**Commercial treadmill for gyms**

**Who and why**
- Gym and hotel owners whose members walk and run indoors all day. Staff, not technicians, look after the machine.

**Use**
- Users up to 180 kg, at walking pace up to 18 km/h.
- 8 hours a day for 5 years, at 9 km/h on average.
- Powered slope from -2 % to +12 %, changed while running.
- Landing softer than on a gym floor.
- Running surface, supported and clear of covers: at least 1,250 x 500 mm.
- A place to stand astride, at least 100 mm wide on each side.
- Step-up when level: at most 330 mm.
- Handrails 800 to 1,000 mm above the running surface. Every hand hold takes 900 N downwards, anywhere on it.
- No posts beside the rear 1.0 m, so that a runner can step off.
- Speed, slope and pulse shown to the runner. Pulse is read without wearing anything.

**Safety**
- One press stops it. It also stops by itself if the runner falls or drifts back.
- EN ISO 20957-1 and -6; EN 60335-1.

**Site**
- Floor space: at most 2,450 x 1,100 mm.
- Mass: at most 220 kg, for goods lifts and a moving dolly.
- Supply: 220 to 240 V on a 16 A circuit, by a lead with an IEC 60320 C19 connector.
- Indoors, with sweat, dust and damp cloths; never hosed.
- Staff re-tension and centre the running belt from outside, with a hand tool and all covers on.

**Making**
- 3,000 a year.
- We are a tube, plate and welding shop that buys in mouldings and extrusions.
- Our lathe takes work up to about 650 mm long.
- A welded frame can be drilled, reamed and tapped, but not milled.

**Design reasoning**

**What a heavy runner does to it**

A 180 kg user weighs 1.77 kN. I take a running footfall as 2.5 times that, 4.4 kN. With a friction of 0.2 between belt and deck, the mean drag is 0.2 x 1,770 = 353 N. At 18 km/h (5 m/s) that is 1.8 kW, all day. One footfall drags with 880 N.

**Where the motor goes**

The step-up limit decides the layout. A motor 160 mm across under the running belt, with 50 mm to the floor and 10 mm to the belt, puts the top of a 107 mm belt loop at 327 mm. Foot rails 15 mm higher would then break the 330 mm limit. So the motor stands ahead of the front roller, which costs 475 mm of length from roller axis to nose. There is room for that.

Two steel box rails, 50.8 x 88.9 x 4 mm, run the full length. They rest on levelling feet at the rear and on the wheels of a lifting frame at the front, 1,665 mm apart. Even if one rail takes the whole footfall at its middle cushion, 595 mm from the feet, 4.4 kN x 595 x 1,070 / 1,665 gives 1.68 kN m. That is about 87 MPa where the cushion's 13 mm hole weakens the top wall, so S235, which yields at 235 MPa, will do for a single footfall.

**A deck that gives**

The deck is 25 mm MDF on six rubber buffers, three to a rail. Across 730 mm between buffers, 4.4 kN gives 803 N m. Spread over the 670 mm between rows, that is 11.5 MPa, against the 18 MPa of standard MDF this thick. An 18 mm board would see 22 MPa, more than the 20 MPa that standard MDF of that thickness is good for. Phenolic facings of 0.5 mm are glued to both sides: the upper one for the belt to slide on, the lower one to keep the board flat. The buffers have steel threads at both ends, so no machine thread is cut in board. The 122 mm foot rails lie almost over the frame rails, so a person standing astride hardly bends the deck.

**Driving and guiding the belt**

A direct-drive motor would have to give 353 N x 50 mm = 17.7 N m at under 1,000 rpm. Through a 150 mm and a 44 mm pulley it needs 5.2 N m, and a 2.2 kW induction motor at 3,400 rpm gives 6.2 N m. An inverter sets its speed, and there are no brushes to wear. A ten-rib poly-V belt carries the drive, and a cast-iron flywheel evens out the footfalls.

To pass 880 N round half a roller at a friction of 0.3, the two runs of the belt must pull about 2.0 kN together. The rollers turn on fixed shafts, with 6205 bearings in pressed-in hubs. Welded hubs would distort their bearing seats. Each front bearing carries half of that, and on the left one the drive belt pulls the other way. At the rear roller both runs are tight, with 1.4 kN each, so each bearing there carries 1.4 kN. I reckon with 1.5 kN. (14 / 1.5)³ million turns is 28,000 hours at 9 km/h, against 14,600 asked.

The 610 mm roller tube fits our lathe; the 740 mm shaft doesn't. The shaft is therefore bright C45 bar with ground ends, and shallow grooves for grip rings. Both tubes taper by 1 mm on the diameter towards their ends, which centres the belt. Two M10 bolts draw the rear shaft back by up to 17 mm. A key reaches them through holes in the end caps.

**Raising the front**

Fourteen per cent of slope over the 1.67 m between feet and wheels is 233 mm of lift. Two upright jacks of that stroke would each be about 375 mm long when shut, taller than the motor, and would have to stay in step. I use one actuator that swings a welded frame with two wheels. The wheels roll as the machine tips about its domed rear feet.

The worst place is the lowest, where the wheels' lever is 392 mm and the actuator's 152 mm. With 75 % of the user's load and, by my estimate, 60 % of the machine's weight on the wheels, the mean thrust is 6.9 kN and a footfall makes it 12 kN. The bought actuator is rated at 8 kN moving and 15 kN static, and its self-locking screw holds without power. It uses 177 mm of its 180 mm stroke.

The forward part of that thrust, 9.5 kN, bends the front cross member in its shallow direction: 9.5 kN x 679 mm / 4 = 1.6 kN m. With a 5 mm wall that is about 150 MPa. The upward part brings it to about 200 MPa before any twist, if the motor plate gives no help. S235 yields at 235 MPa, so the twist must still be worked out, with the plate counted in. The 3 mm wall of the other cross members would see about 200 MPa from the forward part alone.

**Hand holds without rear posts**

Rear posts would carry the handrails easily but block the way off. So two extruded uprights lean back 35 degrees from the front, and the handrails reach rearward from a steel bridge between them. With 900 N at a handrail's tip, the steel core bends with 900 x 664 mm = 598 N m at its socket, or 116 MPa. Foam moulded round it makes the grip.

The bridge's head plates slide into the uprights' open tops and take three M10 bolts each. If one side's bolts take the whole moment, the outer one carries 5.6 kN, which presses on the 3.5 mm aluminium wall with 160 MPa. That is near the alloy's yield stress. The plate also fits between the upright's two webs, which back it up.

Pulse contacts sit in rubber grips on a separate bar in front of the runner. For the automatic stop, a light beam could be fooled by a towel. A magnetic key on a cord clipped to the clothes can't, and opens the enable circuit when it is pulled off. A large red key does the same by hand.

**Making 3,000 a year**

Tubes are sawn, drilled and welded. Plates are laser cut in a few stock gauges, and bent once where needed; the thin belly pan is also rolled to a curve. The lifting frame's pivot eyes must line up across the weldment, so they are reamed after welding. Side beams, foot rails and uprights are aluminium extrusions, with thick lands or ports where screws bite. The volume pays for injection moulds, so the covers are ABS with 3 to 4 mm walls and drafted skins. Those round the mains parts are flame-retardant.

**Putting it together**

The welded frame gets its lifting frame, feet, actuator, belly pan and side beams. The belt is slid over the deck, and both are laid on the buffers. Each roller then passes sideways through the slack loop and drops onto the rails. Deck screws, foot rails and uprights follow. The motor is lowered beside the drive belt and slid into its loop; two jack screws set its tension. Then come the base covers, the bridge, console and handrails, and last the keys and display.

**Check against the brief**

- User and speed: frame rails and deck carry a single footfall by calculation. For the lifting frame and the front cross member's twist this isn't shown yet, and both sums are needed before release. 3,400 rpm gives 18.9 km/h. The 2 % descent asks most of the motor: (353 + 35) N x 50 mm x 44 / 150 = 5.7 N m. With a 50 mm motor pulley it would be 6.5 N m, more than the motor gives. Torque has only about 8 % to spare before losses in belts and bearings, so pulling the heaviest user, at full speed and at walking pace, is to be tested, and the test must include this descent. The losses are to be reckoned first; if they use up the 8 %, the motor must be a stronger one.
- Duty: met for the bearings; belt and deck wear to be tested. Fatigue of the frame's welds and holes, and of the deck board, is still to be calculated.
- **Slope: missed.** The range is there, -2.9 to +15.1 %, but not the change under the heaviest runner, since a footfall's 12 kN exceeds the actuator's 8 kN moving rating. The actuator must be rated for at least 12 kN moving, the room for it worked out, and the change then tested under that runner.
- Softer landing: to be tested.
- Running surface: met, 580 mm wide and 1,396 mm long at its edges.
- Standing strips: met, 122 mm.
- Step-up: met, 289 mm at the foot rails and 295 mm at the end caps.
- Handrail height: met, about 890 to 906 mm.
- 900 N on hand holds: met by calculation for the handrail core and pulse bar, whose S355 yields at 355 MPa. The core sees 116 MPa. The pulse bar sees 198 MPa with the load at its very end. The bridge bolts' seats in the uprights are to be proved by test.
- No rear posts: met, clear for 1.2 m.
- Speed, slope and pulse display: met; pulse accuracy to be tested.
- Stopping: both ways provided; stopping time to be tested.
- Floor space: met, 2,202 x 968 mm.
- **Mass: missed.** I estimate 230 kg against 220. The weight is in the lifting frame, rollers, deck and front cross member, where I chose strength. Frame rails with a 3 mm wall must save 8 kg, at about 111 MPa; whether so thin a wall stands the local push of buffers and feet, at (4 / 3)² = 1.8 times the stress, must still be checked. The other 2 kg, and what the stronger actuator adds, must come off the roller tubes and lifting frame, and a weighing must confirm the total.
- Supply: met by the C20 inlet and 16 A breaker; the current at full load is to be measured.
- Sweat and cloths: the bearings are sealed, but the hood isn't watertight. To be tested.
- Belt adjustment: met, 17 mm with the covers on.
- Standards: to be tested, the reach of fingers first. The slots beside the running belt stay open. If the belly pan's tongues ended 14 mm below the deck, a finger could pass through the left slot and touch the back of the drive belt at its pulley. So they rise behind the front roller to 280 mm, 10 mm above the deck, which ends 6 mm behind them. A 1.5 mm steel plate, welded to the left tongue, covers the pulley's inner side behind the roller. It stands 10 mm from the running belt's edge, 2 mm farther out than the foot rail, so the belt can wander.

The model that follows still lacks the stronger actuator and the lighter parts. Both hold up its release, as do the missing sums for the lifting frame and the front cross member's twist.

design.py (build123d, millimetres) builds the pieces and their assembly, and ends with product, the parts list, where each made piece names the folder of its shop programs. Part 1 of 3:

FILE: design.py
"""Commercial treadmill: AC belt drive, cushioned deck, powered incline, LED console."""
from collections import namedtuple
from functools import cache
from math import asin, atan2, copysign, cos, degrees, radians, sin, tan

from build123d import *

# x runs from the rear to the front. Covers share the product's datum; handed ones are drawn for the left (+y) side.

SIDES = (1, -1)
UP, DOWN, FORE, AFT, LEFT, RIGHT = (Vector(v) for v in ((0, 0, 1), (0, 0, -1), (1, 0, 0), (-1, 0, 0), (0, 1, 0), (0, -1, 0)))
Bore = namedtuple("Bore", "at along d depth tapped reamed", defaults=[False, False])
WALL, BIG_WALL = 3, 3.5  # mouldings
PILOT, CLEAR = 3.4, 4.6  # holes for ST4.2 screws
BRACKET_T, PLATE_T, MOUNT_T, LEG_T = 4.76, 6.35, 9.53, 12.7  # stock gauges
BEND_R = 7  # inner radius of brackets and tabs

# Rollers, running belt and deck
ROLL_Z, REAR_X, FRONT_X = 220, 135, 1745
ROLL_D, ROLL_BORE, ROLL_HALF = 100.5, 91.6, 305
CROWN, CROWN_Y = 1, (145, 275)  # the ends taper by so much on the diameter, which centres the belt
BEARING_D, BEARING_BORE, BEARING_W = 52, 25, 15  # ISO 15 bearing 6205, sealed, clearance C3
HUB_D, HUB_BORE, HUB_L, HUB_FLANGE, SPIGOT_D, SPIGOT_L, SPIGOT_ROOM = 68, 45, 28, (99, 4), 92.5, 20, (82, 17)
SHAFT_D, SHAFT_END_D, SHAFT_HALF, SHAFT_BOLT_Y = 25.4, 24.8, 370, 353
CLIP_T, CLIP_GROOVE, END_PLAY = 1.75, (24.4, 1.85), 0.3  # grip ring 25 x 1.75 in a shallow groove, as a circlip's is too deep to grind
GUARD_R, GUARD_L, GUARD_Y, GUARD_WALL = 58, 45, (288, 339), 2.5
BELT_W, BELT_T = 580, 3.1
DECK_X, DECK_HALF, DECK_T, FACING_T = (206, 1657), 390, 25, 0.5
CUSHION_X, CUSHION_D, CUSHION_H, CUSHION_STUD, CUSHION_SOCKET = (260, 930, 1560), 50, 35, 25, 13

# Frame
RAIL, RAIL_X, RAIL_Y = (50.8, 88.9, 4, 8), (85, 2160), 365  # section: width, height, wall, corner
RAIL_TOP = ROLL_Z - SHAFT_END_D / 2
RAIL_Z, RAIL_LOW = RAIL_TOP - RAIL[1] / 2, RAIL_TOP - RAIL[1]
RAIL_IN, RAIL_OUT = RAIL_Y - RAIL[0] / 2, RAIL_Y + RAIL[0] / 2
CROSS, CROSS_X, CROSS_Z, CROSS_HOLE_Y = (76.2, 38.1, 3, 6), (350, 900, 1380), 138, 230
FRONT_CROSS = (*CROSS[:2], 5, 10)  # it takes the actuator's thrust in bending and torsion
DECK_NUT_D, DECK_NUT_T, COVER_NUT_D, COVER_NUT_T = 13, 1.5, 6, 0.8  # rivet nuts M10 and M4
DECK_LOW = RAIL_TOP + DECK_NUT_T + CUSHION_H
DECK_TOP = DECK_LOW + DECK_T + 2 * FACING_T
BOSS_D, BOSS_L, FOOT, SOLE_R = 24.8, 50.8, (335, 370), 200
TAB_W, TAB_FOOT, HOOD_TAB_HOLES, COVER_TAB_HOLE = 24, 40, (60, 80), 40
BRACKET_H = SHAFT_END_D + 0.6
PLATE_X, PLATE_Z = (1832, RAIL_X[1] - CROSS[1]), 160
PLATE_TOP = PLATE_Z + PLATE_T

# Drive
MOTOR_X, MOTOR_FACE, MOTOR_SLIDE = 1952, 268, 16  # the motor slides in slots to tension its belt
MOTOR_H, MOTOR_FOOT, MOTOR_SHAFT, MOTOR_SHAFT_L, KEY_W = 90, 10, 24, 50, 8  # IEC 60072 frame 90L, as are the bolts' places
MOTOR_Z, FLY_Y = PLATE_TOP + MOTOR_H, MOTOR_FACE + 5
MOTOR_FEET_X, MOTOR_FEET_Y = (MOTOR_X - 70, MOTOR_X + 70), (FLY_Y - 56, FLY_Y - 181)
MOTOR_BOLTS = [(x, y) for x in MOTOR_FEET_X for y in MOTOR_FEET_Y]
NUT_BAR_W, JACK_REACH, JACK_H, JACK_L = 18, 20, MOTOR_FOOT + MOUNT_T / 2, 45  # two jack screws push on opposite corners and keep the pulleys in line
FLY_D, FLY_T, FLY_L, FLY_PULLEY_D = 170, 28, 64, 44
PULLEY_D, DRIVE_Y = 150, ROLL_HALF + HUB_L / 2
GROOVES, GROOVE_PITCH, GROOVE_DEPTH, GROOVE_ROOT, GROOVE_ANGLE = 10, 2.34, 2.2, 0.5, 40  # ISO 9982 section PJ
BELLY_T, BELLY_R, BELLY_SLOPE, BELLY_HALF, BELLY_LAP = 1.52, PULLEY_D / 2 + 5, 20, 334, 20  # the belly pan curves round the roller's pulley
BELLY_WRAP, BELLY_GAP, BELLY_TIP = 42, BELT_W + 20, 60  # it ends so many degrees behind its lowest point, but for a tongue on each side of the running belt
BELLY_SCREWS = [(PLATE_X[0] + BELLY_LAP / 2, s * y) for y in (140, 290) for s in SIDES]
INVERTER, INVERTER_FEET = (1975, -262), [(dx, dy) for dx in (-92, 92) for dy in (-45, 45)]
RESISTOR, RESISTOR_FEET, EARTH, CLIP_AT, LEAD_CLIP_AT = (2092, 220), [(0, -100), (0, 100)], (2100, -215), (2020, -245), (2042, -245)

PIVOT, WHEEL_AT, LIFT_TUBE_AT, LIFT_PIN = (1620, 150), (380, -117), (150, -68), (215, -50)
LIFT_TUBE, LIFT_RANGE = (63.5, 63.5, 5, 10), (-7.2, 42.5)
PIVOT_Y, PIVOT_D, PIVOT_PLAY, LEG_PLAY = RAIL_IN - 1.5, 25, 0.25, 2  # play in a leg's eye and on each side of it, for two welded frames
LEG_OUT, BUSH_BORE, BUSH_L = PIVOT_Y - LEG_PLAY, 16.5, LEG_T + 2 * LEG_PLAY
WHEEL_D, WHEEL_W, WHEEL_RIBS, WHEEL_PLAY = 66, 35, 10, 0.25
AXLE_D, AXLE_TAIL, AXLE_COLLAR, AXLE_THREAD = 20, 18, (31, 16), 18
TOP_PIN, ACTUATOR_Y, EYE_W, CLEVIS_GAP = (2095, 325), -70, 30, 32
PIN_D, PIN_L, PIN_HOLE = 12, 45, 12.3  # shoulder screws, plain through both cheeks

# Side beams, foot rails and covers
FLANK = [(411, 92), (425, 143), (425, 205), (415, 274)]
BEAM_X, BEAM_SCREW_X, BEAM_SCREW_Z, BEAM_WALL = (195, 1815), (430, 800, 1170, 1540), 182, 3
TREAD_X, TREAD_Y, TREAD_TOP, TREAD_SCREW_X, TREAD_SCREW_Y = (283, 1600), (298, 420), 288, (-540, -180, 180, 540), 317
CAP_PLAN = [(27, 240), (27, 427.5, 85), (330, 430.7), (330, 240)]
CAP_SIDE = [(0, 268), (115, 291, 300), (325, 294.5), (325, 22), (70, 94, 150), (0, 165)]
CAP_MOUTH = [(282, 310), (282, 292), (238, 262, 80), (212, 207, 25), (240, 158, 60), (296, 92), (160, 68), (170, 0), (400, 0), (400, 310)]
CAP_INNER, TAKE_UP, CAP_WELL, CAP_SCREW = 297, 17, (377, 184), (272, 106)
TREAD_RIBS, TREAD_RIB, TREAD_RIB_PITCH = 9, (5, 0.8), 12  # against slipping
CAP_RIB_X, CAP_RIB_Y = 28, (344, 364, 384)  # they carry a foot down to the rear bracket and the deck
FOOT_SHROUD = [(167, 68.4), (297, 91.4), (394, 91.4), (443, 42, 14), (429, 24, 9), (290, 24, 60)]
FOOT_SHROUD_Y, FOOT_TAB_X = (335, 415), (295, 382)
SIDE_COVER = [(1512, 70), (1512, 82), (1580, 146, 120), (1622, 206, 12), (1818, 208, 10), (1772, 275), (1861, 275), (2012, 58, 8), (1740, 58, 300)]
SIDE_COVER_IN, COVER_SCREW, COVER_TAB_X = 400.5, (1642, 173), 1595
HOOD_Z, HOOD_REAR, NOSE_X, HOOD_HALF = 277, 1602, 2220, 397
HOOD_SIDE = [(1500, 200), (1500, 238), (1762, 404, 260), (2140, 336, 200), (2270, 281), (2270, 200)]
HOOD_HUMP = [(1850, 250), (1850, 345), (2050, 381, 400), (2170, 354, 60), (2205, 290), (2205, 250)]
HOOD_FLARE, HOOD_FLARE_END, HOOD_SCREW_X, SCOOP_R, SCOOP_X, SCOOP_HALF = 6, 1775, (1690, 1835, 2135), 512, 1693, 288
PANEL_Z, INLET_Y, BREAKER_Y, PANEL_EARS, PANEL_HOLE = 240, -285, -205, 21, (32.6, 24.6)  # cut-out of an IEC 60320 C20 inlet

# Uprights; places on them are (across, along) from the middle of the lower end
LEAN, POST_FOOT, POST_TOP = 35, (2077, 133), 1005
POST_W, POST_T, POST_WALL, POST_FLAT = 184, 70, 3.5, 112
POST_IN = RAIL_OUT + MOUNT_T
POST_Y = POST_IN + POST_T / 2
POST_BOLTS, HARNESS_AT, PORT_X = [(u, v) for v in (37, 134) for u in (-35, 35)], (0, 124), 63
PLATE_SCREWS = [(u, 86) for u in (-35, 35)]  # they keep the nut plate in place; their heads find the holes in the mount
HEAD_BOLT_Z, HEAD_BOLT_DX = 980, (-45, 0, 45)
HEAD_IN = POST_IN + POST_WALL
SHROUD = [(1238, 1060), (1538, 1060), (1706, 1021), (1636, 964, 14), (1366, 941, 14)]
SHROUD_HALF, SHROUD_SCREWS, SHROUD_FIX = 47, [(1303, 1039), (1350, 989), (1652, 1001)], (1494, 1019)

# Handrails and bridge
HANDRAIL = [(900, 1083, 1158, 56, 2.4), (1060, 1076, 1166, 64, 2.6), (1220, 1063, 1173, 82, 4), (1380, 1062, 1179, 92, 4.5),
            (1540, 1062, 1178, 94, 4.5), (1700, 1062, 1158, 94, 4.5)]  # x, bottom, top, width, fullness of the lower half
TIP, TIP_SLOPE, SEAM, SEAM_SLOPE = (942, 1083), 40, (1440, 1063), 27
CORE, CORE_Z, SOCKET, SOCKET_X, CORE_BOLT_X = (38.1, 38.1, 4, 6), 1116, (47.625, 47.625, 4, 8), (1612, 1698), (1638, 1680)
HAND_Y = HEAD_IN + MOUNT_T + SOCKET[0] / 2
SOCKET_Z = CORE_Z + (SOCKET[1] - CORE[1]) / 2 - SOCKET[2]
BRIDGE, BRIDGE_D, BRIDGE_WALL, HARNESS_Y = (1618, 1090), 69.85, 3, -138
SADDLE = [(1418, -72, 6), (1530, -118, 6), (1655, -118, 6), (1655, 118, 6), (1530, 118, 6), (1418, 72, 6)]
SADDLE_Z = BRIDGE[1] + BRIDGE_D / 2
SADDLE_TOP = SADDLE_Z + PLATE_T
RIB_X, RIB_Y, RIB_TIP, RIB_WRAP = 1425, 52, 14, 55  # under the saddle; each wraps the bridge tube by so many degrees both ways
BAR_X, BAR_D, BAR_WALL, BAR_HALF, GRIP_D, GRIP_Y = 1440, 25.4, 3, 314, 38, (118, 327)
BAR_Z = SADDLE_TOP + BAR_D / 2
CONTACT_T, CONTACT_Y, CONTACT_ARC, CONTACT_R, GRIP_WIRE = 0.61, (198, 298), 110, 6, 288

# Console
CONSOLE_X, CONSOLE_HALF, CONSOLE_R, CONSOLE_WALL, BAY_X, SPACER_L = 1868, 482, 165, 4, 1712, 12
BAY_HALF = HEAD_IN - SPACER_L - CONSOLE_WALL - 0.3
CONSOLE_TOP, CONSOLE_SLOPE, RIM, RIM_SLOPE = (1640, 1167), 14, (1540, 1060.5), 13
CONSOLE_SCREWS, CUP, CUP_D, CUP_Z = [(1490, 1069), (1668, 1044)], (1778, 335), 74, 1060
PAN_SCREWS = [(CUP[0], s * CUP[1], CUP_Z - 20) for s in SIDES] + [(1800, s * 110, 1092) for s in SIDES]
POD_PLAN = [(1403, -90, 25), (1638, -190, 12), (1638, 190, 12), (1403, 90, 25)]
POD_Z, POD_TOP, POD_SLOPE = 1126, 1165, 9
POD_SCREWS = [(x, s * y) for x, y in ((1468, 70), (1520, 102)) for s in SIDES]
STOP_X, STOP_KEY, STOP_TOP, STOP_TRAVEL, SWITCH_EARS = 1473, (26, 70), 1178, 3, 21
KEYPAD = [(-108, 0, 8), (108, 0, 8), (158, 122, 8), (-158, 122, 8)]
KEYPAD_X, KEYPAD_KEYS = 1500, [(29 * i, 26 + 35 * j) for j in range(3) for i in range(-3, 4)]
KEYPAD_PLUG, KEY_BOARD_INSET, BOARD_T = (0, 113), 3.2, 1.6

# Display; places on it are (across, up) from the middle of the overlay's lower edge
SCREEN, SCREEN_LEAN = (1673, 0, 1238), 34
HOUSING = [(-319, -58, 45), (319, -58, 45), (251, 403, 60), (-251, 403, 60)]
HOUSING_JOINT, HOUSING_BACK = -42, -75
OVERLAY, OVERLAY_T = (390, 360), 0.8
WINDOWS = [(0, 209, 152, 82), *[(x, 299, 62, 29) for x in (-120, 0, 120)], *[(x, 237, 57, 26) for x in (-133, 133)]]
PROGRAM_KEYS, PROGRAM_KEY = [(44 * i - 110, 27) for i in range(6)], (36, 24)
ACCENT, GRILLE_D, GRILLE_STEPS = [(238, -22, 5), (292, 0, 10), (240, 352, 2), (219, 312, 30)], 3, 38
HOUSING_SCREWS = [(s * x, y) for x, y in ((285, -5), (265, 130), (244, 272)) for s in SIDES]
LEDGE, LEDGE_AT, LEDGE_SCREW_X = (404, 17, 15), -21, (-150, 150)
BOARD, BOARD_Z = [(-180, -4, 4), (180, -4, 4), (180, 336, 4), (-180, 336, 4)], -14
BOARD_SCREWS = [(x, y) for y, row in ((4, (35, 100, 170)), (46, (-170, -88, 0, 88, 170)), (150, (-170, 0, 170)), (328, (-170, 0, 170))) for x in row]
BOARD_PLUGS, PLUG_Y, BEEPER = {"harness": 152, "stop": 131, "safety": 116, "keys": 77, "pulse": 52}, 2, (155, 110)
STAND_W, STAND_REAR, STAND_TOP, STAND_BOLTS = 220, 1575, 230, [(x, y) for x in (1590, 1644) for y in (-85, 85)]
STAND_SCREWS, CABLE_NOTCH, BACK_RIB_Y = [(x, y) for x in (-85, 85) for y in (10, 110, 210)], (36, 12), (60, 160, 260)


def slope(angle):
    return tan(radians(angle))


def aim(point, way):
    """The place whose z axis points along way."""
    return Plane(point, z_dir=way).location


def flip(vector, side):
    return Vector(vector.X, side * vector.Y, vector.Z)


def outline(corners, inset=0):
    """The face through corners (x, y) or (x, y, radius), moved in by inset."""
    points = [Vector(c[:2]) for c in corners]
    hand = copysign(1, sum(points[i - 1].cross(p).Z for i, p in enumerate(points)))
    moved, radii = [], []
    for i, (p, corner) in enumerate(zip(points, corners)):
        a, b = (p - points[i - 1]).normalized(), (points[(i + 1) % len(points)] - p).normalized()
        moved.append(p + UP.cross(a + b) * (hand * inset / (1 + a.dot(b))))
        radii.append(max(corner[2] - inset * copysign(1, hand * a.cross(b).Z), 0.5) if corner[2:] else 0)
    face = Face(Wire.make_polygon(moved if hand > 0 else moved[::-1]))
    for p, r in zip(moved, radii):
        face = face.fillet_2d(r, [face.vertices().sort_by_distance(p)[0]]) if r else face
    return face


def rectangle(w, h, r=0, x=0, y=0):
    return [(x + i * w / 2, y + j * h / 2, r)[:3 if r else 2] for i, j in ((-1, -1), (1, -1), (1, 1), (-1, 1))]


def mirrored(half):
    """Corners on the +y side, and their images."""
    return [*half, *[(x, -y, *r) for x, y, *r in half[::-1]]]


def tiers(corners, levels, plane=Plane.XY):
    """The solid through an outline at each (height, inset)."""
    return Solid.make_loft([(plane.offset(h) * outline(corners, inset)).outer_wire() for h, inset in levels], ruled=True)


def prism(corners, start, end, inset=0, draft=0, plane=Plane.XY):
    """An outline extruded from start to end, narrowing by the draft angle."""
    if draft:
        return tiers(corners, [(start, inset), (end, inset + abs(end - start) * slope(draft))], plane)
    return Solid.extrude(plane.offset(start) * outline(corners, inset), plane.z_dir * (end - start))


def across(corners, y0, y1, inset=0, draft=0):
    """A side view (x, z) extruded from y0 to y1."""
    return prism(corners, -y0, -y1, inset, draft, Plane.XZ)


def block(x0, x1, y0, y1, z0, z1):
    return Solid.make_box(x1 - x0, y1 - y0, z1 - z0, Plane((x0, y0, z0)))


def under(point, angle, lift=0):
    """All that lies under the slope through point (x, z), lifted square to it."""
    return Pos(point[0], 0, point[1]) * Rot(0, -angle, 0) * block(-1500, 1500, -800, 800, -900, lift)


def peg(d, z0, z1, draft=0):
    """A round pin on the z axis, d across at z0, that widens toward z1."""
    plane, length = Plane((0, 0, z0), z_dir=(0, 0, z1 - z0)), abs(z1 - z0)
    return Solid.make_cone(d / 2, d / 2 + length * slope(draft), length, plane) if draft else Solid.make_cylinder(d / 2, length, plane)


def drilled(holes):
    return [aim(h.at, h.along) * peg(h.d, -0.5, h.depth) for h in holes]


def well(seat, depth, grow=0, d=9):
    """The pocket over a screw's seat; grown, the wall round it."""
    return seat * peg(d + 2 * grow, -grow, depth, 1)


def boss(mouth, length, d=8):
    return mouth * peg(d, 0, -length, 0.6)


def pilot(mouth, depth, d=PILOT):
    """The cored hole for a tapping screw."""
    return mouth * peg(d, 0, -depth, -0.6)


def rounded(solid, radius, pick):
    return solid.fillet(radius, [e for e in solid.edges() if pick(e)])


def lies_on(face):
    return lambda edge: any(edge.is_same(e) for e in face.edges())


POST = Pos(POST_FOOT[0], 0, POST_FOOT[1]) * Rot(0, -LEAN, 0)
FACE = Plane(SCREEN, x_dir=RIGHT, z_dir=(-cos(radians(SCREEN_LEAN)), 0, sin(radians(SCREEN_LEAN)))).location
PAD = Pos(BAR_X, 0, POD_TOP) * Rot(0, -POD_SLOPE, 0) * Pos(KEYPAD_X - BAR_X, 0, 0) * Rot(0, 0, -90)


def on_post(u, v, y):
    return (POST * Pos(u, y, v)).position


def post_x(z):
    return POST_FOOT[0] - (z - POST_FOOT[1]) * slope(LEAN)


def sideways(x, y, z, t):
    """The place of a plate t thick that is drawn in side view, with its middle plane at y."""
    return Pos(x, y + t / 2, z) * Rot(90, 0, 0)


# ---------------------------------------------------------------- tubes and plates
def box_tube(section, start, end, holes=()):
    w, h, wall, r = section
    with BuildPart() as tube:
        with BuildSketch(Plane.YZ.offset(start)):
            RectangleRounded(w, h, r)
            RectangleRounded(w - 2 * wall, h - 2 * wall, r - wall, mode=Mode.SUBTRACT)
        extrude(amount=end - start)
        if holes:
            add(drilled(holes), mode=Mode.SUBTRACT)
    return tube.part


def round_tube(d, wall, half, holes=()):
    with BuildPart() as tube:
        with BuildSketch(Plane.XZ):
            Circle(d / 2)
            Circle(d / 2 - wall, mode=Mode.SUBTRACT)
        extrude(amount=half, both=True)
        if holes:
            add(drilled(holes), mode=Mode.SUBTRACT)
    return tube.part


def plate(corners, t, cut=(), holes=(), slots=()):
    """A flat piece; cut: (x, y, d) and slots: (x, y, d, run along x) are made with the outline; holes are drilled after."""
    with BuildPart() as flat:
        with BuildSketch():
            add(outline(corners))
            for x, y, d in cut:
                with Locations((x, y)):
                    Circle(d / 2, mode=Mode.SUBTRACT)
            for x, y, d, run in slots:
                with Locations((x, y)):
                    SlotCenterToCenter(run, d, mode=Mode.SUBTRACT)
        extrude(amount=t)
        if holes:
            add(drilled(holes), mode=Mode.SUBTRACT)
    return flat.part


def tapped(points, d, t):
    return [Bore((x, y, t), DOWN, d, t, True) for x, y in points]


def angle_piece(t, width, foot, leg, holes, angle=90):
    """Bent once: the foot lies on z = 0 toward -x, and the outer faces meet at the origin."""
    way = Vector(cos(radians(angle)), sin(radians(angle)))
    tip, inner, heel = way * leg, way * leg + UP.cross(way) * t, (-t * slope(angle / 2), t, BEND_R)
    with BuildPart() as bent:
        with BuildSketch(Plane.XZ):
            add(outline([(-foot, 0), (0, 0, BEND_R + t), (tip.X, tip.Y), (inner.X, inner.Y), heel, (-foot, t)]))
        extrude(amount=width / 2, both=True)
        add(drilled(holes), mode=Mode.SUBTRACT)
    return bent.part


# ---------------------------------------------------------------- frame
def through_rail(x, z, outer, inner):
    """A screw clamps the outer wall alone; its head and its driver pass through the inner one."""
    return [Bore((x, s * RAIL[0] / 2, z - RAIL_Z), flip(RIGHT, s), d, RAIL[2]) for s, d in zip(SIDES, (outer, inner))]


RAIL_HOLES = [*[Bore((x, 0, RAIL[1] / 2), DOWN, DECK_NUT_D, RAIL[2]) for x in CUSHION_X],
              *[h for x in BEAM_SCREW_X for h in through_rail(x, BEAM_SCREW_Z, 6, 12)], *through_rail(*PIVOT, BOSS_D + 0.2, BOSS_D + 0.2),
              *[h for p in (on_post(u, v, 0) for u, v in POST_BOLTS[:2]) for h in through_rail(p.X, p.Z, 11, 18)]]
CROSS_HOLES, FRONT_CROSS_HOLES = ([Bore((s * CROSS_HOLE_Y, 0, -h / 2), UP, COVER_NUT_D, wall) for s in SIDES] for _, h, wall, _ in (CROSS, FRONT_CROSS))
BRACKET_DROP = BRACKET_H + BRACKET_T
BRACKET_TOP = RAIL_TOP + BRACKET_DROP

REAR_BRACKET = (BRACKET_T, 50, 57, BRACKET_DROP + RAIL[1] - 1,
                [*[Bore((0, s * (SHAFT_BOLT_Y - RAIL_Y), BRACKET_DROP - SHAFT_END_D / 2), AFT, 10.5, 2 * BRACKET_T) for s in SIDES],
                 *[Bore((0, s * (CAP_WELL[0] - RAIL_Y), BRACKET_TOP - CAP_WELL[1]), AFT, 5, BRACKET_T, True) for s in SIDES]])
FRONT_BRACKET = ([(-13, 0), (29, 0), (12, 27, 8), (-13, 27, 8)], MOUNT_T, [(0, SHAFT_END_D / 2, 10.5)])
JACK_LUG = ([(-16, 0), (16, 0), (12, 27, 6), (-12, 27, 6)], MOUNT_T, [], tapped([(0, JACK_H)], 8, MOUNT_T))

HOOD_TAB = (BRACKET_T, TAB_W, TAB_FOOT, HOOD_TAB_HOLES[1] + 7, [Bore((0, 0, z), AFT, d, BRACKET_T, d == 4) for z, d in zip(HOOD_TAB_HOLES, (CLEAR, 4))])
COVER_TAB = (BRACKET_T, TAB_W, TAB_FOOT, COVER_TAB_HOLE + 8, [Bore((0, 0, COVER_TAB_HOLE), AFT, 4, BRACKET_T, True)])
UNIT_FEET = [(x + dx, y + dy) for (x, y), feet in ((INVERTER, INVERTER_FEET), (RESISTOR, RESISTOR_FEET)) for dx, dy in feet]
MOTOR_PLATE = ([(PLATE_X[0], -RAIL_IN), (PLATE_X[1], -RAIL_IN), (PLATE_X[1], RAIL_IN), (PLATE_X[0], RAIL_IN), (PLATE_X[0], ACTUATOR_Y + 32, 5),
                (1985, ACTUATOR_Y + 32, 15), (1985, ACTUATOR_Y - 32, 15), (PLATE_X[0], ACTUATOR_Y - 32, 5)], PLATE_T, [],
               tapped([EARTH, *UNIT_FEET, *BELLY_SCREWS], 5, PLATE_T), [(x, y, 9, MOTOR_SLIDE) for x, y in MOTOR_BOLTS])
TOWER_FOOT = (PLATE_X[1] - TOP_PIN[0], PLATE_TOP - TOP_PIN[1])
TOWER_STEP = RAIL_Z + CROSS[0] / 2 - TOP_PIN[1]
FORK_X, FORK_L, FORK_W, FORK_R = TOWER_FOOT[0] + CROSS[1] + 0.4, 65, 16, FRONT_CROSS[3] - 1  # the tower straddles the front cross member
TOWER = ([(-50, TOWER_FOOT[1]), TOWER_FOOT, (TOWER_FOOT[0], TOWER_STEP, FORK_R), (FORK_X, TOWER_STEP, FORK_R), (FORK_X, TOWER_STEP - FORK_L),
          (FORK_X + FORK_W / 2, TOWER_STEP - FORK_L), (FORK_X + FORK_W, TOWER_STEP, 40), (60, -40, 40), (22, 16, 20), (-16, 16, 15), (-16, -10, 15),
          (14, -42, 20)], PLATE_T, [(0, 0, PIN_HOLE)])
HARNESS_HOLE = (*HARNESS_AT, 16)
MOUNT = ([(-54, 16, 6), (54, 16, 6), (54, 135, 6), (33, 150, 6), (-54, 150, 6)], MOUNT_T, [*[(u, v, 11) for u, v in POST_BOLTS + PLATE_SCREWS], HARNESS_HOLE])
NUT_PLATE = (rectangle(104, 134, 6, 0, 86), MOUNT_T, [HARNESS_HOLE], tapped(POST_BOLTS, 10, MOUNT_T) + tapped(PLATE_SCREWS, 5, MOUNT_T))
NUT_BAR = (rectangle(NUT_BAR_W, 145, 4, 0, sum(MOTOR_FEET_Y) / 2), MOUNT_T, [], tapped([(0, y) for y in MOTOR_FEET_Y], 8, MOUNT_T))


def make_frame_rail():
    return box_tube(RAIL, *RAIL_X, RAIL_HOLES)


def make_cross_member():
    return box_tube(CROSS, -RAIL_IN, RAIL_IN, CROSS_HOLES)


def make_front_cross_member():
    return box_tube(FRONT_CROSS, -RAIL_IN, RAIL_IN, FRONT_CROSS_HOLES)


def make_threaded_boss():
    with BuildPart() as part:
        Cylinder(BOSS_D / 2, BOSS_L, align=(Align.CENTER, Align.CENTER, Align.MIN))
        chamfer(part.edges().filter_by(GeomType.CIRCLE), 0.5)
        Hole(16 / 2)
    return part.part


def make_rear_bracket():
    return angle_piece(*REAR_BRACKET)


def make_front_bracket():
    """Open above: the shaft drops onto the rail behind it, and its bolt draws it home."""
    return plate(*FRONT_BRACKET)


def make_jack_lug():
    return plate(*JACK_LUG)


def make_long_tab():
    return angle_piece(*HOOD_TAB)


def make_short_tab():
    return angle_piece(*COVER_TAB)


def make_motor_plate():
    return plate(*MOTOR_PLATE)


def make_actuator_tower():
    return plate(*TOWER)


def make_upright_mount():
    return plate(*MOUNT)


def make_nut_plate():
    return plate(*NUT_PLATE)


def make_nut_bar():
    """It lies on a foot of the motor, so that the bolts are tightened from below alone."""
    return plate(*NUT_BAR)


# ---------------------------------------------------------------- incline
LEG = ([(-14, 35, 24), (-34, -12, 24), (108, -109, 30), (396, -140, 19), (404, -101, 19), (190, -31, 200), (108, -31, 60)], LEG_T, [(*WHEEL_AT, AXLE_D)],
       [Bore((0, 0, LEG_T), DOWN, PIVOT_D, LEG_T, reamed=True)])
LUG_FOOT = LIFT_TUBE_AT[0] + LIFT_TUBE[0] / 2 - LIFT_PIN[0]
LUG_MID = LIFT_TUBE_AT[1] - LIFT_PIN[1]
LUG = ([(LUG_FOOT, LUG_MID - 21), (18, -22, 18), (18, 24, 18), (LUG_FOOT, LUG_MID + 21)], PLATE_T, [(0, 0, PIN_HOLE)])


def make_lift_leg():
    return plate(*LEG)


def make_lift_tube():
    return box_tube(LIFT_TUBE, LEG_T - LEG_OUT, LEG_OUT - LEG_T, LIFT_VENT)


LIFT_VENT = [Bore((0, 0, -LIFT_TUBE[1] / 2), UP, 5, LIFT_TUBE[2])]


def make_lift_lug():
    return plate(*LUG)


def make_pivot_bush():
    """The screw, thread-locked and tightened to 80 N m, clamps it to the frame's boss; the leg swings on it, greased."""
    with BuildPart() as sleeve:
        Cylinder((PIVOT_D - PIVOT_PLAY) / 2, BUSH_L, align=(Align.CENTER, Align.CENTER, Align.MIN))
        chamfer(sleeve.edges().filter_by(GeomType.CIRCLE), 0.3)
        Hole(BUSH_BORE / 2)
    return sleeve.part


WHEEL_WEB, AXLE_L = WHEEL_W / 2, AXLE_COLLAR[1] + WHEEL_W + 2 * WHEEL_PLAY
JOURNAL_D = AXLE_D - 0.2


def make_wheel_axle():
    """A stub that passes through the leg and is welded on both sides; z = 0 is the leg's outer face."""
    with BuildPart() as axle:
        add([peg(JOURNAL_D, -AXLE_TAIL, AXLE_L), peg(AXLE_COLLAR[0], 0, AXLE_COLLAR[1])])
        ends = axle.edges().filter_by(GeomType.CIRCLE).sort_by(Axis.Z)
        chamfer([ends[0], ends[-1]], 0.5)
        with Locations((0, 0, AXLE_L)):
            Hole(8 / 2, AXLE_THREAD)
            Hole(6.8 / 2, AXLE_THREAD + 4)
    return axle.part


def make_wheel():
    """Hub, web, ribs and crowned rim, drafted both ways from the web."""
    r, hub = WHEEL_D / 2, AXLE_D / 2
    half = [(hub + 0.17, WHEEL_WEB), (hub + 3.6, WHEEL_WEB), (hub + 3.8, 1.5, 0.8), (r - 3.8, 1.5, 0.8), (r - 3.6, WHEEL_WEB), (r - 0.2, WHEEL_WEB, 2)]
    with BuildPart() as wheel:
        with BuildSketch(Plane.XZ), Locations((0, WHEEL_WEB)):
            add(outline([(hub, 0), *half, (r, 0), *mirrored(half)[len(half):]]))
        revolve(axis=Axis.Z)
        with PolarLocations(0, WHEEL_RIBS):
            add(tiers(rectangle(r - hub - 4, 2.4, 0, (r + hub) / 2), [(1, 0.2), (WHEEL_WEB, 0), (WHEEL_W - 1, 0.2)]))
    return wheel.part


# ---------------------------------------------------------------- rollers, drive and deck
BEARING_Y, CLIP_Y = ROLL_HALF + HUB_L - BEARING_W, ROLL_HALF + HUB_L + END_PLAY
SHAFT_HOLES = [Bore((SHAFT_END_D / 2, 0, s * SHAFT_BOLT_Y), AFT, 10, SHAFT_END_D, True) for s in SIDES]
SEAT_D, HUB_SEAT_D = BEARING_BORE - 0.015, BEARING_D - 0.015  # g6 and M7: the inner ring stands still and slides, the outer one turns and is pressed
SPIGOT_FIT, SPIGOT_LEAD, TUBE_SEAT_L = 0.08, (0.5, 1.5), SPIGOT_L + 1


def make_roller_tube():
    """Turned true to the seats of its hubs, and crowned."""
    r, end = ROLL_D / 2, (ROLL_D - CROWN) / 2
    half = [(r, CROWN_Y[0]), (end, CROWN_Y[1]), (end, ROLL_HALF), (SPIGOT_D / 2, ROLL_HALF), (SPIGOT_D / 2, ROLL_HALF - TUBE_SEAT_L), (ROLL_BORE / 2, ROLL_HALF - TUBE_SEAT_L)]
    with BuildPart() as tube:
        with BuildSketch(Plane.XZ):
            add(outline(mirrored(half)))
        revolve(axis=Axis.Z)
    return tube.part


def roller_end(outside, cuts=()):
    """A spigot that is pressed into the tube up to the shoulder on z = 0, and a seat for the bearing beyond it."""
    spigot, room, seat, floor = (SPIGOT_D + SPIGOT_FIT) / 2, SPIGOT_ROOM[0] / 2, HUB_SEAT_D / 2, SPIGOT_ROOM[1] - SPIGOT_L
    with BuildPart() as end:
        with BuildSketch(Plane.XZ):
            add(outline([(HUB_BORE / 2, floor), (room, floor, 0.8), (room, -SPIGOT_L), (spigot - SPIGOT_LEAD[0], -SPIGOT_L), (spigot, SPIGOT_LEAD[1] - SPIGOT_L), (spigot, 0),
                         *outside, (seat + 0.5, HUB_L), (seat, HUB_L - 1), (seat, HUB_L - BEARING_W), (HUB_BORE / 2, HUB_L - BEARING_W)]))
            if cuts:
                add(cuts, mode=Mode.SUBTRACT)
        revolve(axis=Axis.Z)
    return end.part


def make_roller_hub():
    flange, t = HUB_FLANGE[0] / 2, HUB_FLANGE[1]
    return roller_end([(flange, 0), (flange, t), (HUB_D / 2, t, 0.8), (HUB_D / 2, HUB_L - 0.5), (HUB_D / 2 - 0.5, HUB_L)])


GROOVE_END = CLIP_Y + CLIP_GROOVE[1]
SHAFT_END = [(SEAT_D / 2, BEARING_Y - 1), (SEAT_D / 2, CLIP_Y), (CLIP_GROOVE[0] / 2, CLIP_Y), (CLIP_GROOVE[0] / 2, GROOVE_END), (SEAT_D / 2, GROOVE_END),
             (SEAT_D / 2, GROOVE_END + 1.2), (SHAFT_END_D / 2, GROOVE_END + 1.5), (SHAFT_END_D / 2, SHAFT_HALF - 0.5), (SHAFT_END_D / 2 - 0.15, SHAFT_HALF)]


def make_roller_shaft():
    """The bearings slide on from the ends until they meet the shoulders in the hubs; a grip ring outside each one locates the roller both ways."""
    with BuildPart() as shaft:
        with BuildSketch(Plane.XZ):
            add(outline(mirrored([(SHAFT_D / 2, BEARING_Y - 1), *SHAFT_END, (0, SHAFT_HALF)])))
        revolve(axis=Axis.Z)
        add(drilled(SHAFT_HOLES), mode=Mode.SUBTRACT)
    return shaft.part


GUARD_DEPTH = GUARD_Y[1] - GUARD_Y[0]


def guard_form(inset):
    """Round behind the roller and open in front; z runs inward from its closed end."""
    side = [(-GUARD_R, GUARD_R, GUARD_R - 0.5), (GUARD_L + 4 * inset, GUARD_R)]
    return prism(mirrored(side), GUARD_DEPTH + inset, inset, inset - inset * slope(0.6), 0.6)


def make_finger_guard():
    """It rides on the rear shaft, so its gap to the roller stays the same as the belt is tensioned; its fork straddles the tension bolt."""
    prongs = [rectangle(3, 6, 0, -SHAFT_END_D / 2 - 1.8, s * 8.1) for s in SIDES]
    with BuildPart() as guard:
        add(guard_form(0))
        add([guard_form(GUARD_WALL), peg(SHAFT_END_D + 0.2, 0, GUARD_WALL)], mode=Mode.SUBTRACT)
        add([prism(prong, 0, GUARD_Y[1] - SHAFT_BOLT_Y - 4, 0, 0.6) for prong in prongs])
    return guard.part


def groove_places(middle):
    return [middle + (i - (GROOVES - 1) / 2) * GROOVE_PITCH for i in range(GROOVES)]


def grooves(d, middle):
    """Sections of the poly-V grooves in a pulley d across."""
    root, mouth = GROOVE_ROOT / 2, GROOVE_ROOT / 2 + GROOVE_DEPTH * slope(GROOVE_ANGLE / 2)
    return [outline([(d / 2, z - mouth), (d / 2, z + mouth), (d / 2 - GROOVE_DEPTH, z + root), (d / 2 - GROOVE_DEPTH, z - root)]) for z in groove_places(middle)]


def make_roller_pulley():
    """It is the front roller's left hub as well, so its grooves run true to the bearing."""
    r = PULLEY_D / 2
    return roller_end([(r - 1, 0), (r, 1), (r, HUB_L - 1), (r - 1, HUB_L)], grooves(PULLEY_D, DRIVE_Y - ROLL_HALF))


KEYWAY = MOTOR_SHAFT / 2 + 3.3  # DIN 6885 key 8 x 7


def make_flywheel():
    r, bore = FLY_D / 2, MOTOR_SHAFT / 2 + 0.01
    with BuildPart() as wheel:
        with BuildSketch(Plane.XZ):
            add(outline([(bore, 0), (r - 1, 0), (r, 1), (r, FLY_T - 1), (r - 1, FLY_T), (FLY_PULLEY_D / 2, FLY_T, 1), (FLY_PULLEY_D / 2, FLY_L), (bore, FLY_L)]))
            add(grooves(FLY_PULLEY_D, DRIVE_Y - FLY_Y), mode=Mode.SUBTRACT)
        revolve(axis=Axis.Z)
        add(block(0, KEYWAY, -KEY_W / 2, KEY_W / 2, 0, FLY_L), mode=Mode.SUBTRACT)
    return wheel.part


BELLY_FRONT, BELLY_DROP = PLATE_X[0] + BELLY_LAP - FRONT_X, ROLL_Z - PLATE_Z
BELLY_HOLES = [Bore((x - FRONT_X, y, -BELLY_DROP), DOWN, 5.5, BELLY_T) for x, y in BELLY_SCREWS]


def belly_line(out):
    """From the flange to the tongues' tips, so far outside the pan's inner face."""
    r, drop = BELLY_R + out, BELLY_DROP + out
    knee = (r - drop * cos(radians(BELLY_SLOPE))) / sin(radians(BELLY_SLOPE))
    return [(BELLY_FRONT, -drop), (knee, -drop, 2 * BELLY_T - out), (-r, -r * slope((90 + BELLY_SLOPE) / 2), r), (-r, BELLY_TIP)]


def make_belly_pan():
    """Drawn about the front roller's axis. It shuts off the drive belt, the flywheel and the roller's nip from below."""
    with BuildPart() as pan:
        add(across([*belly_line(0), *belly_line(BELLY_T)[::-1]], -BELLY_HALF, BELLY_HALF))
        add(Rot(0, BELLY_WRAP, 0) * block(-2 * BELLY_R, 0, -BELLY_GAP / 2, BELLY_GAP / 2, -2 * BELLY_R, 0), mode=Mode.SUBTRACT)
        add(drilled(BELLY_HOLES), mode=Mode.SUBTRACT)
    return pan.part


def make_pulley_guard():
    """Welded into the pan's left tongue, between running belt and pulley; open above, so that the roller can drop in."""
    inner, outer = [[(-r, BELLY_TIP), (-r, -r * slope((90 + BELLY_SLOPE) / 2), r), (40, 40 * slope(BELLY_SLOPE) - r / cos(radians(BELLY_SLOPE)))]
                    for r in (ROLL_D / 2 + 4, BELLY_R - 0.1)]
    return plate([*inner, *outer[::-1]], BELLY_T)


TREAD_MID = sum(TREAD_X) / 2
DECK_PLAN = rectangle(DECK_X[1] - DECK_X[0], 2 * DECK_HALF, 0, sum(DECK_X) / 2)


def deck_holes(t):
    rows = ((CUSHION_X, RAIL_Y, 10.5), ([TREAD_MID + x for x in TREAD_SCREW_X], TREAD_SCREW_Y, 5.2))
    return [Bore((x, s * y, t), DOWN, d, t) for xs, y, d in rows for x in xs for s in SIDES]


def make_deck():
    return plate(DECK_PLAN, DECK_T, holes=deck_holes(DECK_T))


def make_deck_facing():
    """Phenolic laminate for the belt's silicone-impregnated backing to slide on; a second one underneath keeps the board flat."""
    return plate(DECK_PLAN, FACING_T, holes=deck_holes(FACING_T))


# ---------------------------------------------------------------- extrusions
BEAM_SECTION = [(RAIL_OUT, FLANK[0][1], 1), *[(*p, 3) for p in FLANK], (408, 274, 1), (408, 271, 1), (412.4, 271, 1), (422, 204.8), (422, 200, 2), (RAIL_OUT, 200, 1)]
BEAM_IN, BEAM_LAND, FLANK_LAND = RAIL_OUT + BEAM_WALL, 6, 4.5  # the walls are thicker where screws bite
BEAM_VOID = [(BEAM_IN, 95, 1), (407, 95, 1), (412.2, 113.5), (414.5, 116), (422, 143.4), (422, 166), (420.5, 168), (420.5, 178), (422, 180), (422, 197, 1),
             (BEAM_IN, 197, 1), (BEAM_IN, 190), (RAIL_OUT + BEAM_LAND, 188), (RAIL_OUT + BEAM_LAND, 176), (BEAM_IN, 174)]
FACET = (Vector(0, *FLANK[1]) - Vector(0, *FLANK[0])).normalized()
FACET_OUT = FACET.cross(FORE)
CAP_PILOT = Vector(CAP_SCREW[0], *FLANK[0]) + FACET * ((CAP_SCREW[1] - FLANK[0][1]) / FACET.Z)
BEAM_HOLES = [*[Bore((x, RAIL_OUT, BEAM_SCREW_Z), LEFT, 4.8, BEAM_LAND) for x in BEAM_SCREW_X], Bore(CAP_PILOT, -FACET_OUT, PILOT, FLANK_LAND + 1),
              Bore((COVER_SCREW[0], FLANK[1][0], COVER_SCREW[1]), RIGHT, 4, FLANK_LAND, True)]


def make_side_beam():
    with BuildPart() as beam:
        with BuildSketch(Plane.YZ.offset(BEAM_X[0])):
            add(outline(BEAM_SECTION))
            add(outline(BEAM_VOID), mode=Mode.SUBTRACT)
        extrude(amount=BEAM_X[1] - BEAM_X[0])
        add(drilled(BEAM_HOLES), mode=Mode.SUBTRACT)
    return beam.part


TREAD_H, TREAD_W, TREAD_HALF = TREAD_TOP - DECK_TOP, TREAD_Y[1] - TREAD_Y[0], (TREAD_X[1] - TREAD_X[0]) / 2
TREAD_WEB, TREAD_LAND = TREAD_H - 3, 6  # the land is for the screws
TREAD_GRIP = [(TREAD_W / 2 - (i - (TREAD_RIBS - 1) / 2) * TREAD_RIB_PITCH + side * (TREAD_RIB[0] / 2 - rise), TREAD_H + rise)
              for i in range(TREAD_RIBS) for side, rise in ((1, 0), (1, TREAD_RIB[1]), (-1, TREAD_RIB[1]), (-1, 0))]
TREAD_SECTION = [(0, 0, 1), (38, 0, 1), (38, TREAD_WEB, 1), (86, TREAD_WEB, 1), (86, 0, 1), (89, 0, 1), (89, TREAD_WEB, 1), (TREAD_W - 3, TREAD_WEB, 1), (TREAD_W - 3, 7, 1),
                 (TREAD_W, 7, 1), (TREAD_W, TREAD_H, 3), *TREAD_GRIP, (0, TREAD_H, 3)]

TREAD_VOID = [(3, 3, 1), (12, 3), (14, TREAD_LAND), (24, TREAD_LAND), (26, 3), (35, 3, 1), (35, TREAD_WEB, 1), (3, TREAD_WEB, 1)]
TREAD_HOLES = [Bore((x, TREAD_SCREW_Y - TREAD_Y[0], 0), UP, 4.1, TREAD_LAND) for x in TREAD_SCREW_X]


def make_foot_rail():
    with BuildPart() as rail:
        with BuildSketch(Plane.YZ):
            add(outline(TREAD_SECTION))
            add(outline(TREAD_VOID), mode=Mode.SUBTRACT)
        extrude(amount=TREAD_HALF, both=True)
        add(drilled(TREAD_HOLES), mode=Mode.SUBTRACT)
    return rail.part

POST_SECTION = mirrored([(-POST_W / 2, 15, 26), (-POST_FLAT / 2 - 10, POST_T / 2, 28), (POST_FLAT / 2 + 10, POST_T / 2, 28), (POST_W / 2, 15, 26)])
POST_L = (POST_TOP - POST_FOOT[1]) / cos(radians(LEAN))
POST_HOLES = [*[Bore((u, -POST_T / 2, v), LEFT, d, POST_WALL) for u, v, d in (*[(*p, 11) for p in POST_BOLTS], *[(*p, 5.5) for p in PLATE_SCREWS], HARNESS_HOLE)],
              *[Bore((dx * cos(radians(LEAN)), -POST_T / 2, (HEAD_BOLT_Z - POST_FOOT[1]) / cos(radians(LEAN)) - dx * sin(radians(LEAN))), LEFT, 10.5, POST_WALL)
                for dx in HEAD_BOLT_DX]]


def post_section():
    """Three voids between two webs; each web carries a screw port, which is open over 64 degrees."""
    with BuildSketch() as section:
        add(outline(POST_SECTION))
        add(outline(POST_SECTION, POST_WALL), mode=Mode.SUBTRACT)
        with GridLocations(POST_FLAT + 3, 0, 2, 1):
            Rectangle(3, POST_T - POST_WALL)
        with GridLocations(2 * PORT_X, 0, 2, 1):
            Circle(5)
            Circle(PILOT / 2, mode=Mode.SUBTRACT)
        add([outline([(s * PORT_X, 0), (s * (PORT_X + 8), -5), (s * (PORT_X + 8), 5)]) for s in SIDES], mode=Mode.SUBTRACT)
    return section.face()


def make_upright():
    with BuildPart() as post:
        extrude(post_section(), POST_L + POST_W, dir=UP)
        split(bisect_by=Plane((0, 0, POST_L), z_dir=(slope(LEAN), 0, 1)), keep=Keep.BOTTOM)
        add(drilled(POST_HOLES), mode=Mode.SUBTRACT)
    return post.part


# ---------------------------------------------------------------- base covers; each *_form(inset) is the solid inside the skin at that depth
CAP_SEAT = aim((RAIL_X[0] - BRACKET_T - WALL, *CAP_WELL), AFT)
CAP_GAP, CAP_R = 5.5, 10
CAP_RIB_STEPS = [(3.4, BRACKET_TOP, 115), (4.9, DECK_TOP, 260)]  # root thickness, what it stands over, front end
CAP_RIB_SIDE = [(0, 200), (166, 200), (286, 320), (0, 320)]  # they run out over the deck screw
CAP_HOLES = [Bore((26, SHAFT_BOLT_Y, ROLL_Z), FORE, 16, 14), Bore(CAP_PILOT + FACET_OUT * CAP_GAP, -FACET_OUT, CLEAR, CAP_GAP)]


def cap_inner(y):
    """What lies outboard of the cap's drafted inner face."""
    return prism([(0, y + 3), (340, y - 0.5), (340, 500), (0, 500)], 0, 320)


@cache
def cap_form(inset):
    (y0, z0), (y1, z1), (_, z2), (y3, z3) = FLANK
    skin = tiers(CAP_PLAN, [(10, inset + (z1 - 10) * (y1 - y0) / (z1 - z0)), (z1, inset), (z2, inset), (310, inset + (310 - z2) * (y1 - y3) / (z3 - z2))])
    form = (skin & across(CAP_SIDE, 200, 500, inset) & cap_inner(CAP_INNER + inset)).solid()
    top, inner = [f for f in form.faces() if f.normal_at().Z > 0.9], form.faces().sort_by(Axis.Y)[0]
    return rounded(form, CAP_R - inset, lambda e: e.center().X < 320 and (lies_on(inner)(e) or sum(lies_on(f)(e) for f in top) == 1))


def roller_slot(y0, y1, grow=0):
    """The finger guard travels in it."""
    r = GUARD_R + 1 + grow
    rear = REAR_X - TAKE_UP - r
    return across([(rear, ROLL_Z - r + 0.6, r - 2), (340, ROLL_Z - r - 3), (340, ROLL_Z + r + 3), (rear, ROLL_Z + r - 0.6, r - 2)], y0, y1)


def end_cap_moulding():
    with BuildPart() as cap:
        add(cap_form(0))
        add(cap_form(WALL), mode=Mode.SUBTRACT)
        add(roller_slot(280, CAP_INNER + 4, 3.5) & cap_inner(CAP_INNER - 7))  # raised rim
        add(roller_slot(280, 310), mode=Mode.SUBTRACT)
        add(across(CAP_MOUTH, 200, 500), mode=Mode.SUBTRACT)
        add(well(CAP_SEAT, 70, WALL, 13) & cap_form(WALL / 2))
        for t, z, end in CAP_RIB_STEPS:
            add([prism(rectangle(t, 80, 0, y, z + 40), CAP_RIB_X, end, 0, 0.5, Plane.YZ) & across(CAP_RIB_SIDE, 300, 400) & cap_form(WALL / 2) for y in CAP_RIB_Y])
        add([well(CAP_SEAT, 70, d=13), CAP_SEAT * peg(5.5, 1, -5)], mode=Mode.SUBTRACT)
    return cap.part


def make_end_cap():
    return end_cap_moulding().cut(*drilled(CAP_HOLES))


TAB_Y = RAIL_OUT - 0.4
FOOT_SHROUD_BOSSES = [aim((x, TAB_Y, RAIL_LOW - HOOD_TAB_HOLES[0]), RIGHT) for x in FOOT_TAB_X]


@cache
def foot_shroud_form(inset):
    form = across(FOOT_SHROUD, FOOT_SHROUD_Y[0] - inset, FOOT_SHROUD_Y[1] - inset, inset, 1)
    return rounded(form, 6 - inset, lies_on(form.faces().sort_by(Axis.Y)[-1]))


def foot_shroud_notches():
    """Open on top for the tabs and the boss, slotted below for the foot."""
    return [across([(160, 74.5), (240, 46), (400, 70), (400, 100), (160, 100)], FOOT_SHROUD_Y[0] - 1, 402, 0, 1),
            prism([(FOOT[0] - 13, 320), (FOOT[0] + 13, 320), (FOOT[0] + 11, FOOT[1] + 12, 10), (FOOT[0] - 11, FOOT[1] + 12, 10)], 15, 34)]


def make_foot_shroud():
    with BuildPart() as shroud:
        add(foot_shroud_form(0))
        add([foot_shroud_form(WALL), *foot_shroud_notches()], mode=Mode.SUBTRACT)
        add([boss(b, FOOT_SHROUD_Y[1] - TAB_Y - 1) for b in FOOT_SHROUD_BOSSES])
        add([pilot(b, FOOT_SHROUD_Y[1] - WALL - TAB_Y) for b in FOOT_SHROUD_BOSSES], mode=Mode.SUBTRACT)
    return shroud.part


COVER_SEAT = aim((COVER_TAB_X, TAB_Y + WALL, RAIL_LOW - COVER_TAB_HOLE), LEFT)
COVER_SKIN = aim((COVER_SCREW[0], FLANK[1][0] + WALL, COVER_SCREW[1]), LEFT)


def flank(out):
    return prism([(380, 40), (409, 40), *FLANK[:3], (413.55, 284), (380, 284)], 1400, 2100, -out, plane=Plane.YZ)


@cache
def side_cover_form(inset):
    return (across(SIDE_COVER, SIDE_COVER_IN - inset, 432, inset, 1.5) & flank(WALL - inset)).solid()


def beam_room(out):
    return flank(out) & block(1400, BEAM_X[1] + 2, 370, 440, FLANK[0][1] - 0.5, 300)


def make_side_cover():
    with BuildPart() as cover:
        add(side_cover_form(0))
        add([side_cover_form(WALL), beam_room(0)], mode=Mode.SUBTRACT)
        add(well(COVER_SEAT, 30, WALL) & flank(WALL / 2))
        add([well(COVER_SEAT, 30), *[s * peg(CLEAR, 1, -4) for s in (COVER_SEAT, COVER_SKIN)]], mode=Mode.SUBTRACT)
    return cover.part


def hood_wall(x):
    """The place on the hood's side at the height of its screws; x points out."""
    flare = HOOD_FLARE if x < HOOD_FLARE_END else 0
    return Pos(x, HOOD_HALF + (HOOD_FLARE_END - x) * slope(flare), RAIL_TOP + HOOD_TAB_HOLES[1]) * Rot(0, 0, 90 - flare)


HOOD_LEAN = (RAIL_TOP + HOOD_TAB_HOLES[1] - HOOD_Z) * slope(1)
HOOD_HOLES = [Bore(flip(w.position, s), flip(-w.x_axis.direction, s), 5, BIG_WALL + 1) for w in map(hood_wall, HOOD_SCREW_X) for s in SIDES]


def crowned(side, inset, radius, sweep):
    """A side view swung about a fore-and-aft axis that lies radius under the hood's top."""
    axis = Axis((0, 0, 390 - radius), FORE)
    return Solid.revolve((Plane.XZ * outline(side, inset)).rotate(axis, -sweep), 2 * sweep, axis)


@cache
def hood_form(inset):
    plan = mirrored([(1560, HOOD_HALF + (HOOD_FLARE_END - 1560) * slope(HOOD_FLARE)), (HOOD_FLARE_END, HOOD_HALF, 400), (NOSE_X, HOOD_HALF, 60)])
    form = (crowned(HOOD_SIDE, inset, 6000, 5) & prism(plan, HOOD_Z - 57, 420, inset - 57 * slope(1), 1)).solid()
    walls = [f for f in form.faces() if abs(f.normal_at().Z) < 0.1 and f.center().X > 1580]
    form = rounded(form, 22 - inset, lambda e: e.bounding_box().min.Z > 240 and sum(lies_on(f)(e) for f in walls) == 1 and e.center().X > 1580)
    cone = Pos(SCOOP_X - SCOOP_R, 0, 0) * peg(2 * (SCOOP_R - 20 * slope(33) + inset / cos(radians(33))), HOOD_Z - 20, 420, 33)
    scoop = cone & prism(rectangle(600, 2 * SCOOP_HALF, 0, 1700), 420, HOOD_Z - 30, -inset - 8, 3)
    return (form.fuse(crowned(HOOD_HUMP, inset, 330, 40) & block(1800, 2300, -200, 200, 290, 420)).cut(scoop)
            & prism(rectangle(800, 1000, 0, HOOD_REAR + 400), HOOD_Z - inset, 420, inset, 2)).solid()


def hood_moulding():
    with BuildPart() as hood:
        add(hood_form(0))
        add(hood_form(BIG_WALL), mode=Mode.SUBTRACT)
    return hood.part


def make_hood():
    return hood_moulding().cut(*drilled(HOOD_HOLES))


NOSE_SEATS = [aim((RAIL_X[1] + COVER_NUT_T + WALL, s * CROSS_HOLE_Y, RAIL_Z), FORE) for s in SIDES]
NOSE = Plane.YZ.offset(NOSE_X).location
NOSE_RIB_T, NOSE_RIB_Y, NOSE_RIB_FOOT = 2.8, (-250, -150, 35, 125, 305), CROSS[0] / 2 - FRONT_CROSS[3]  # they stand on the front cross member, against a push on plug or breaker
NOSE_RIB = [(RAIL_X[1], RAIL_Z - NOSE_RIB_FOOT), (NOSE_X, RAIL_Z - NOSE_RIB_FOOT - 2), (NOSE_X, HOOD_Z - 3), (RAIL_X[1], RAIL_Z + NOSE_RIB_FOOT)]
SHELF_Z, SHELF_GAP = 138, 10  # a shelf keeps fingers from the mains terminals and the resistor; air and drips pass between it and the cross member
PANEL_SCREWS = [NOSE * Pos(y + s * PANEL_EARS, PANEL_Z) for y in (INLET_Y, BREAKER_Y) for s in SIDES]


@cache
def nose_form(inset):
    plan = prism(mirrored([(2020, HOOD_HALF + 1), (NOSE_X, HOOD_HALF - 1, 60)]), 90, 300, inset)
    return (plan & across([(2000, 100), (NOSE_X + 1, 104, 40), (NOSE_X + 1, 310), (2000, 310)], -420, 420, inset)).solid()


def nose_keep():
    """Between the uprights' slope and the hood's rim."""
    return across([(post_x(80) + 80, 80), (2240, 80), (2240, HOOD_Z - 2), (post_x(HOOD_Z) + 80, HOOD_Z - 0.1)], -420, 420)
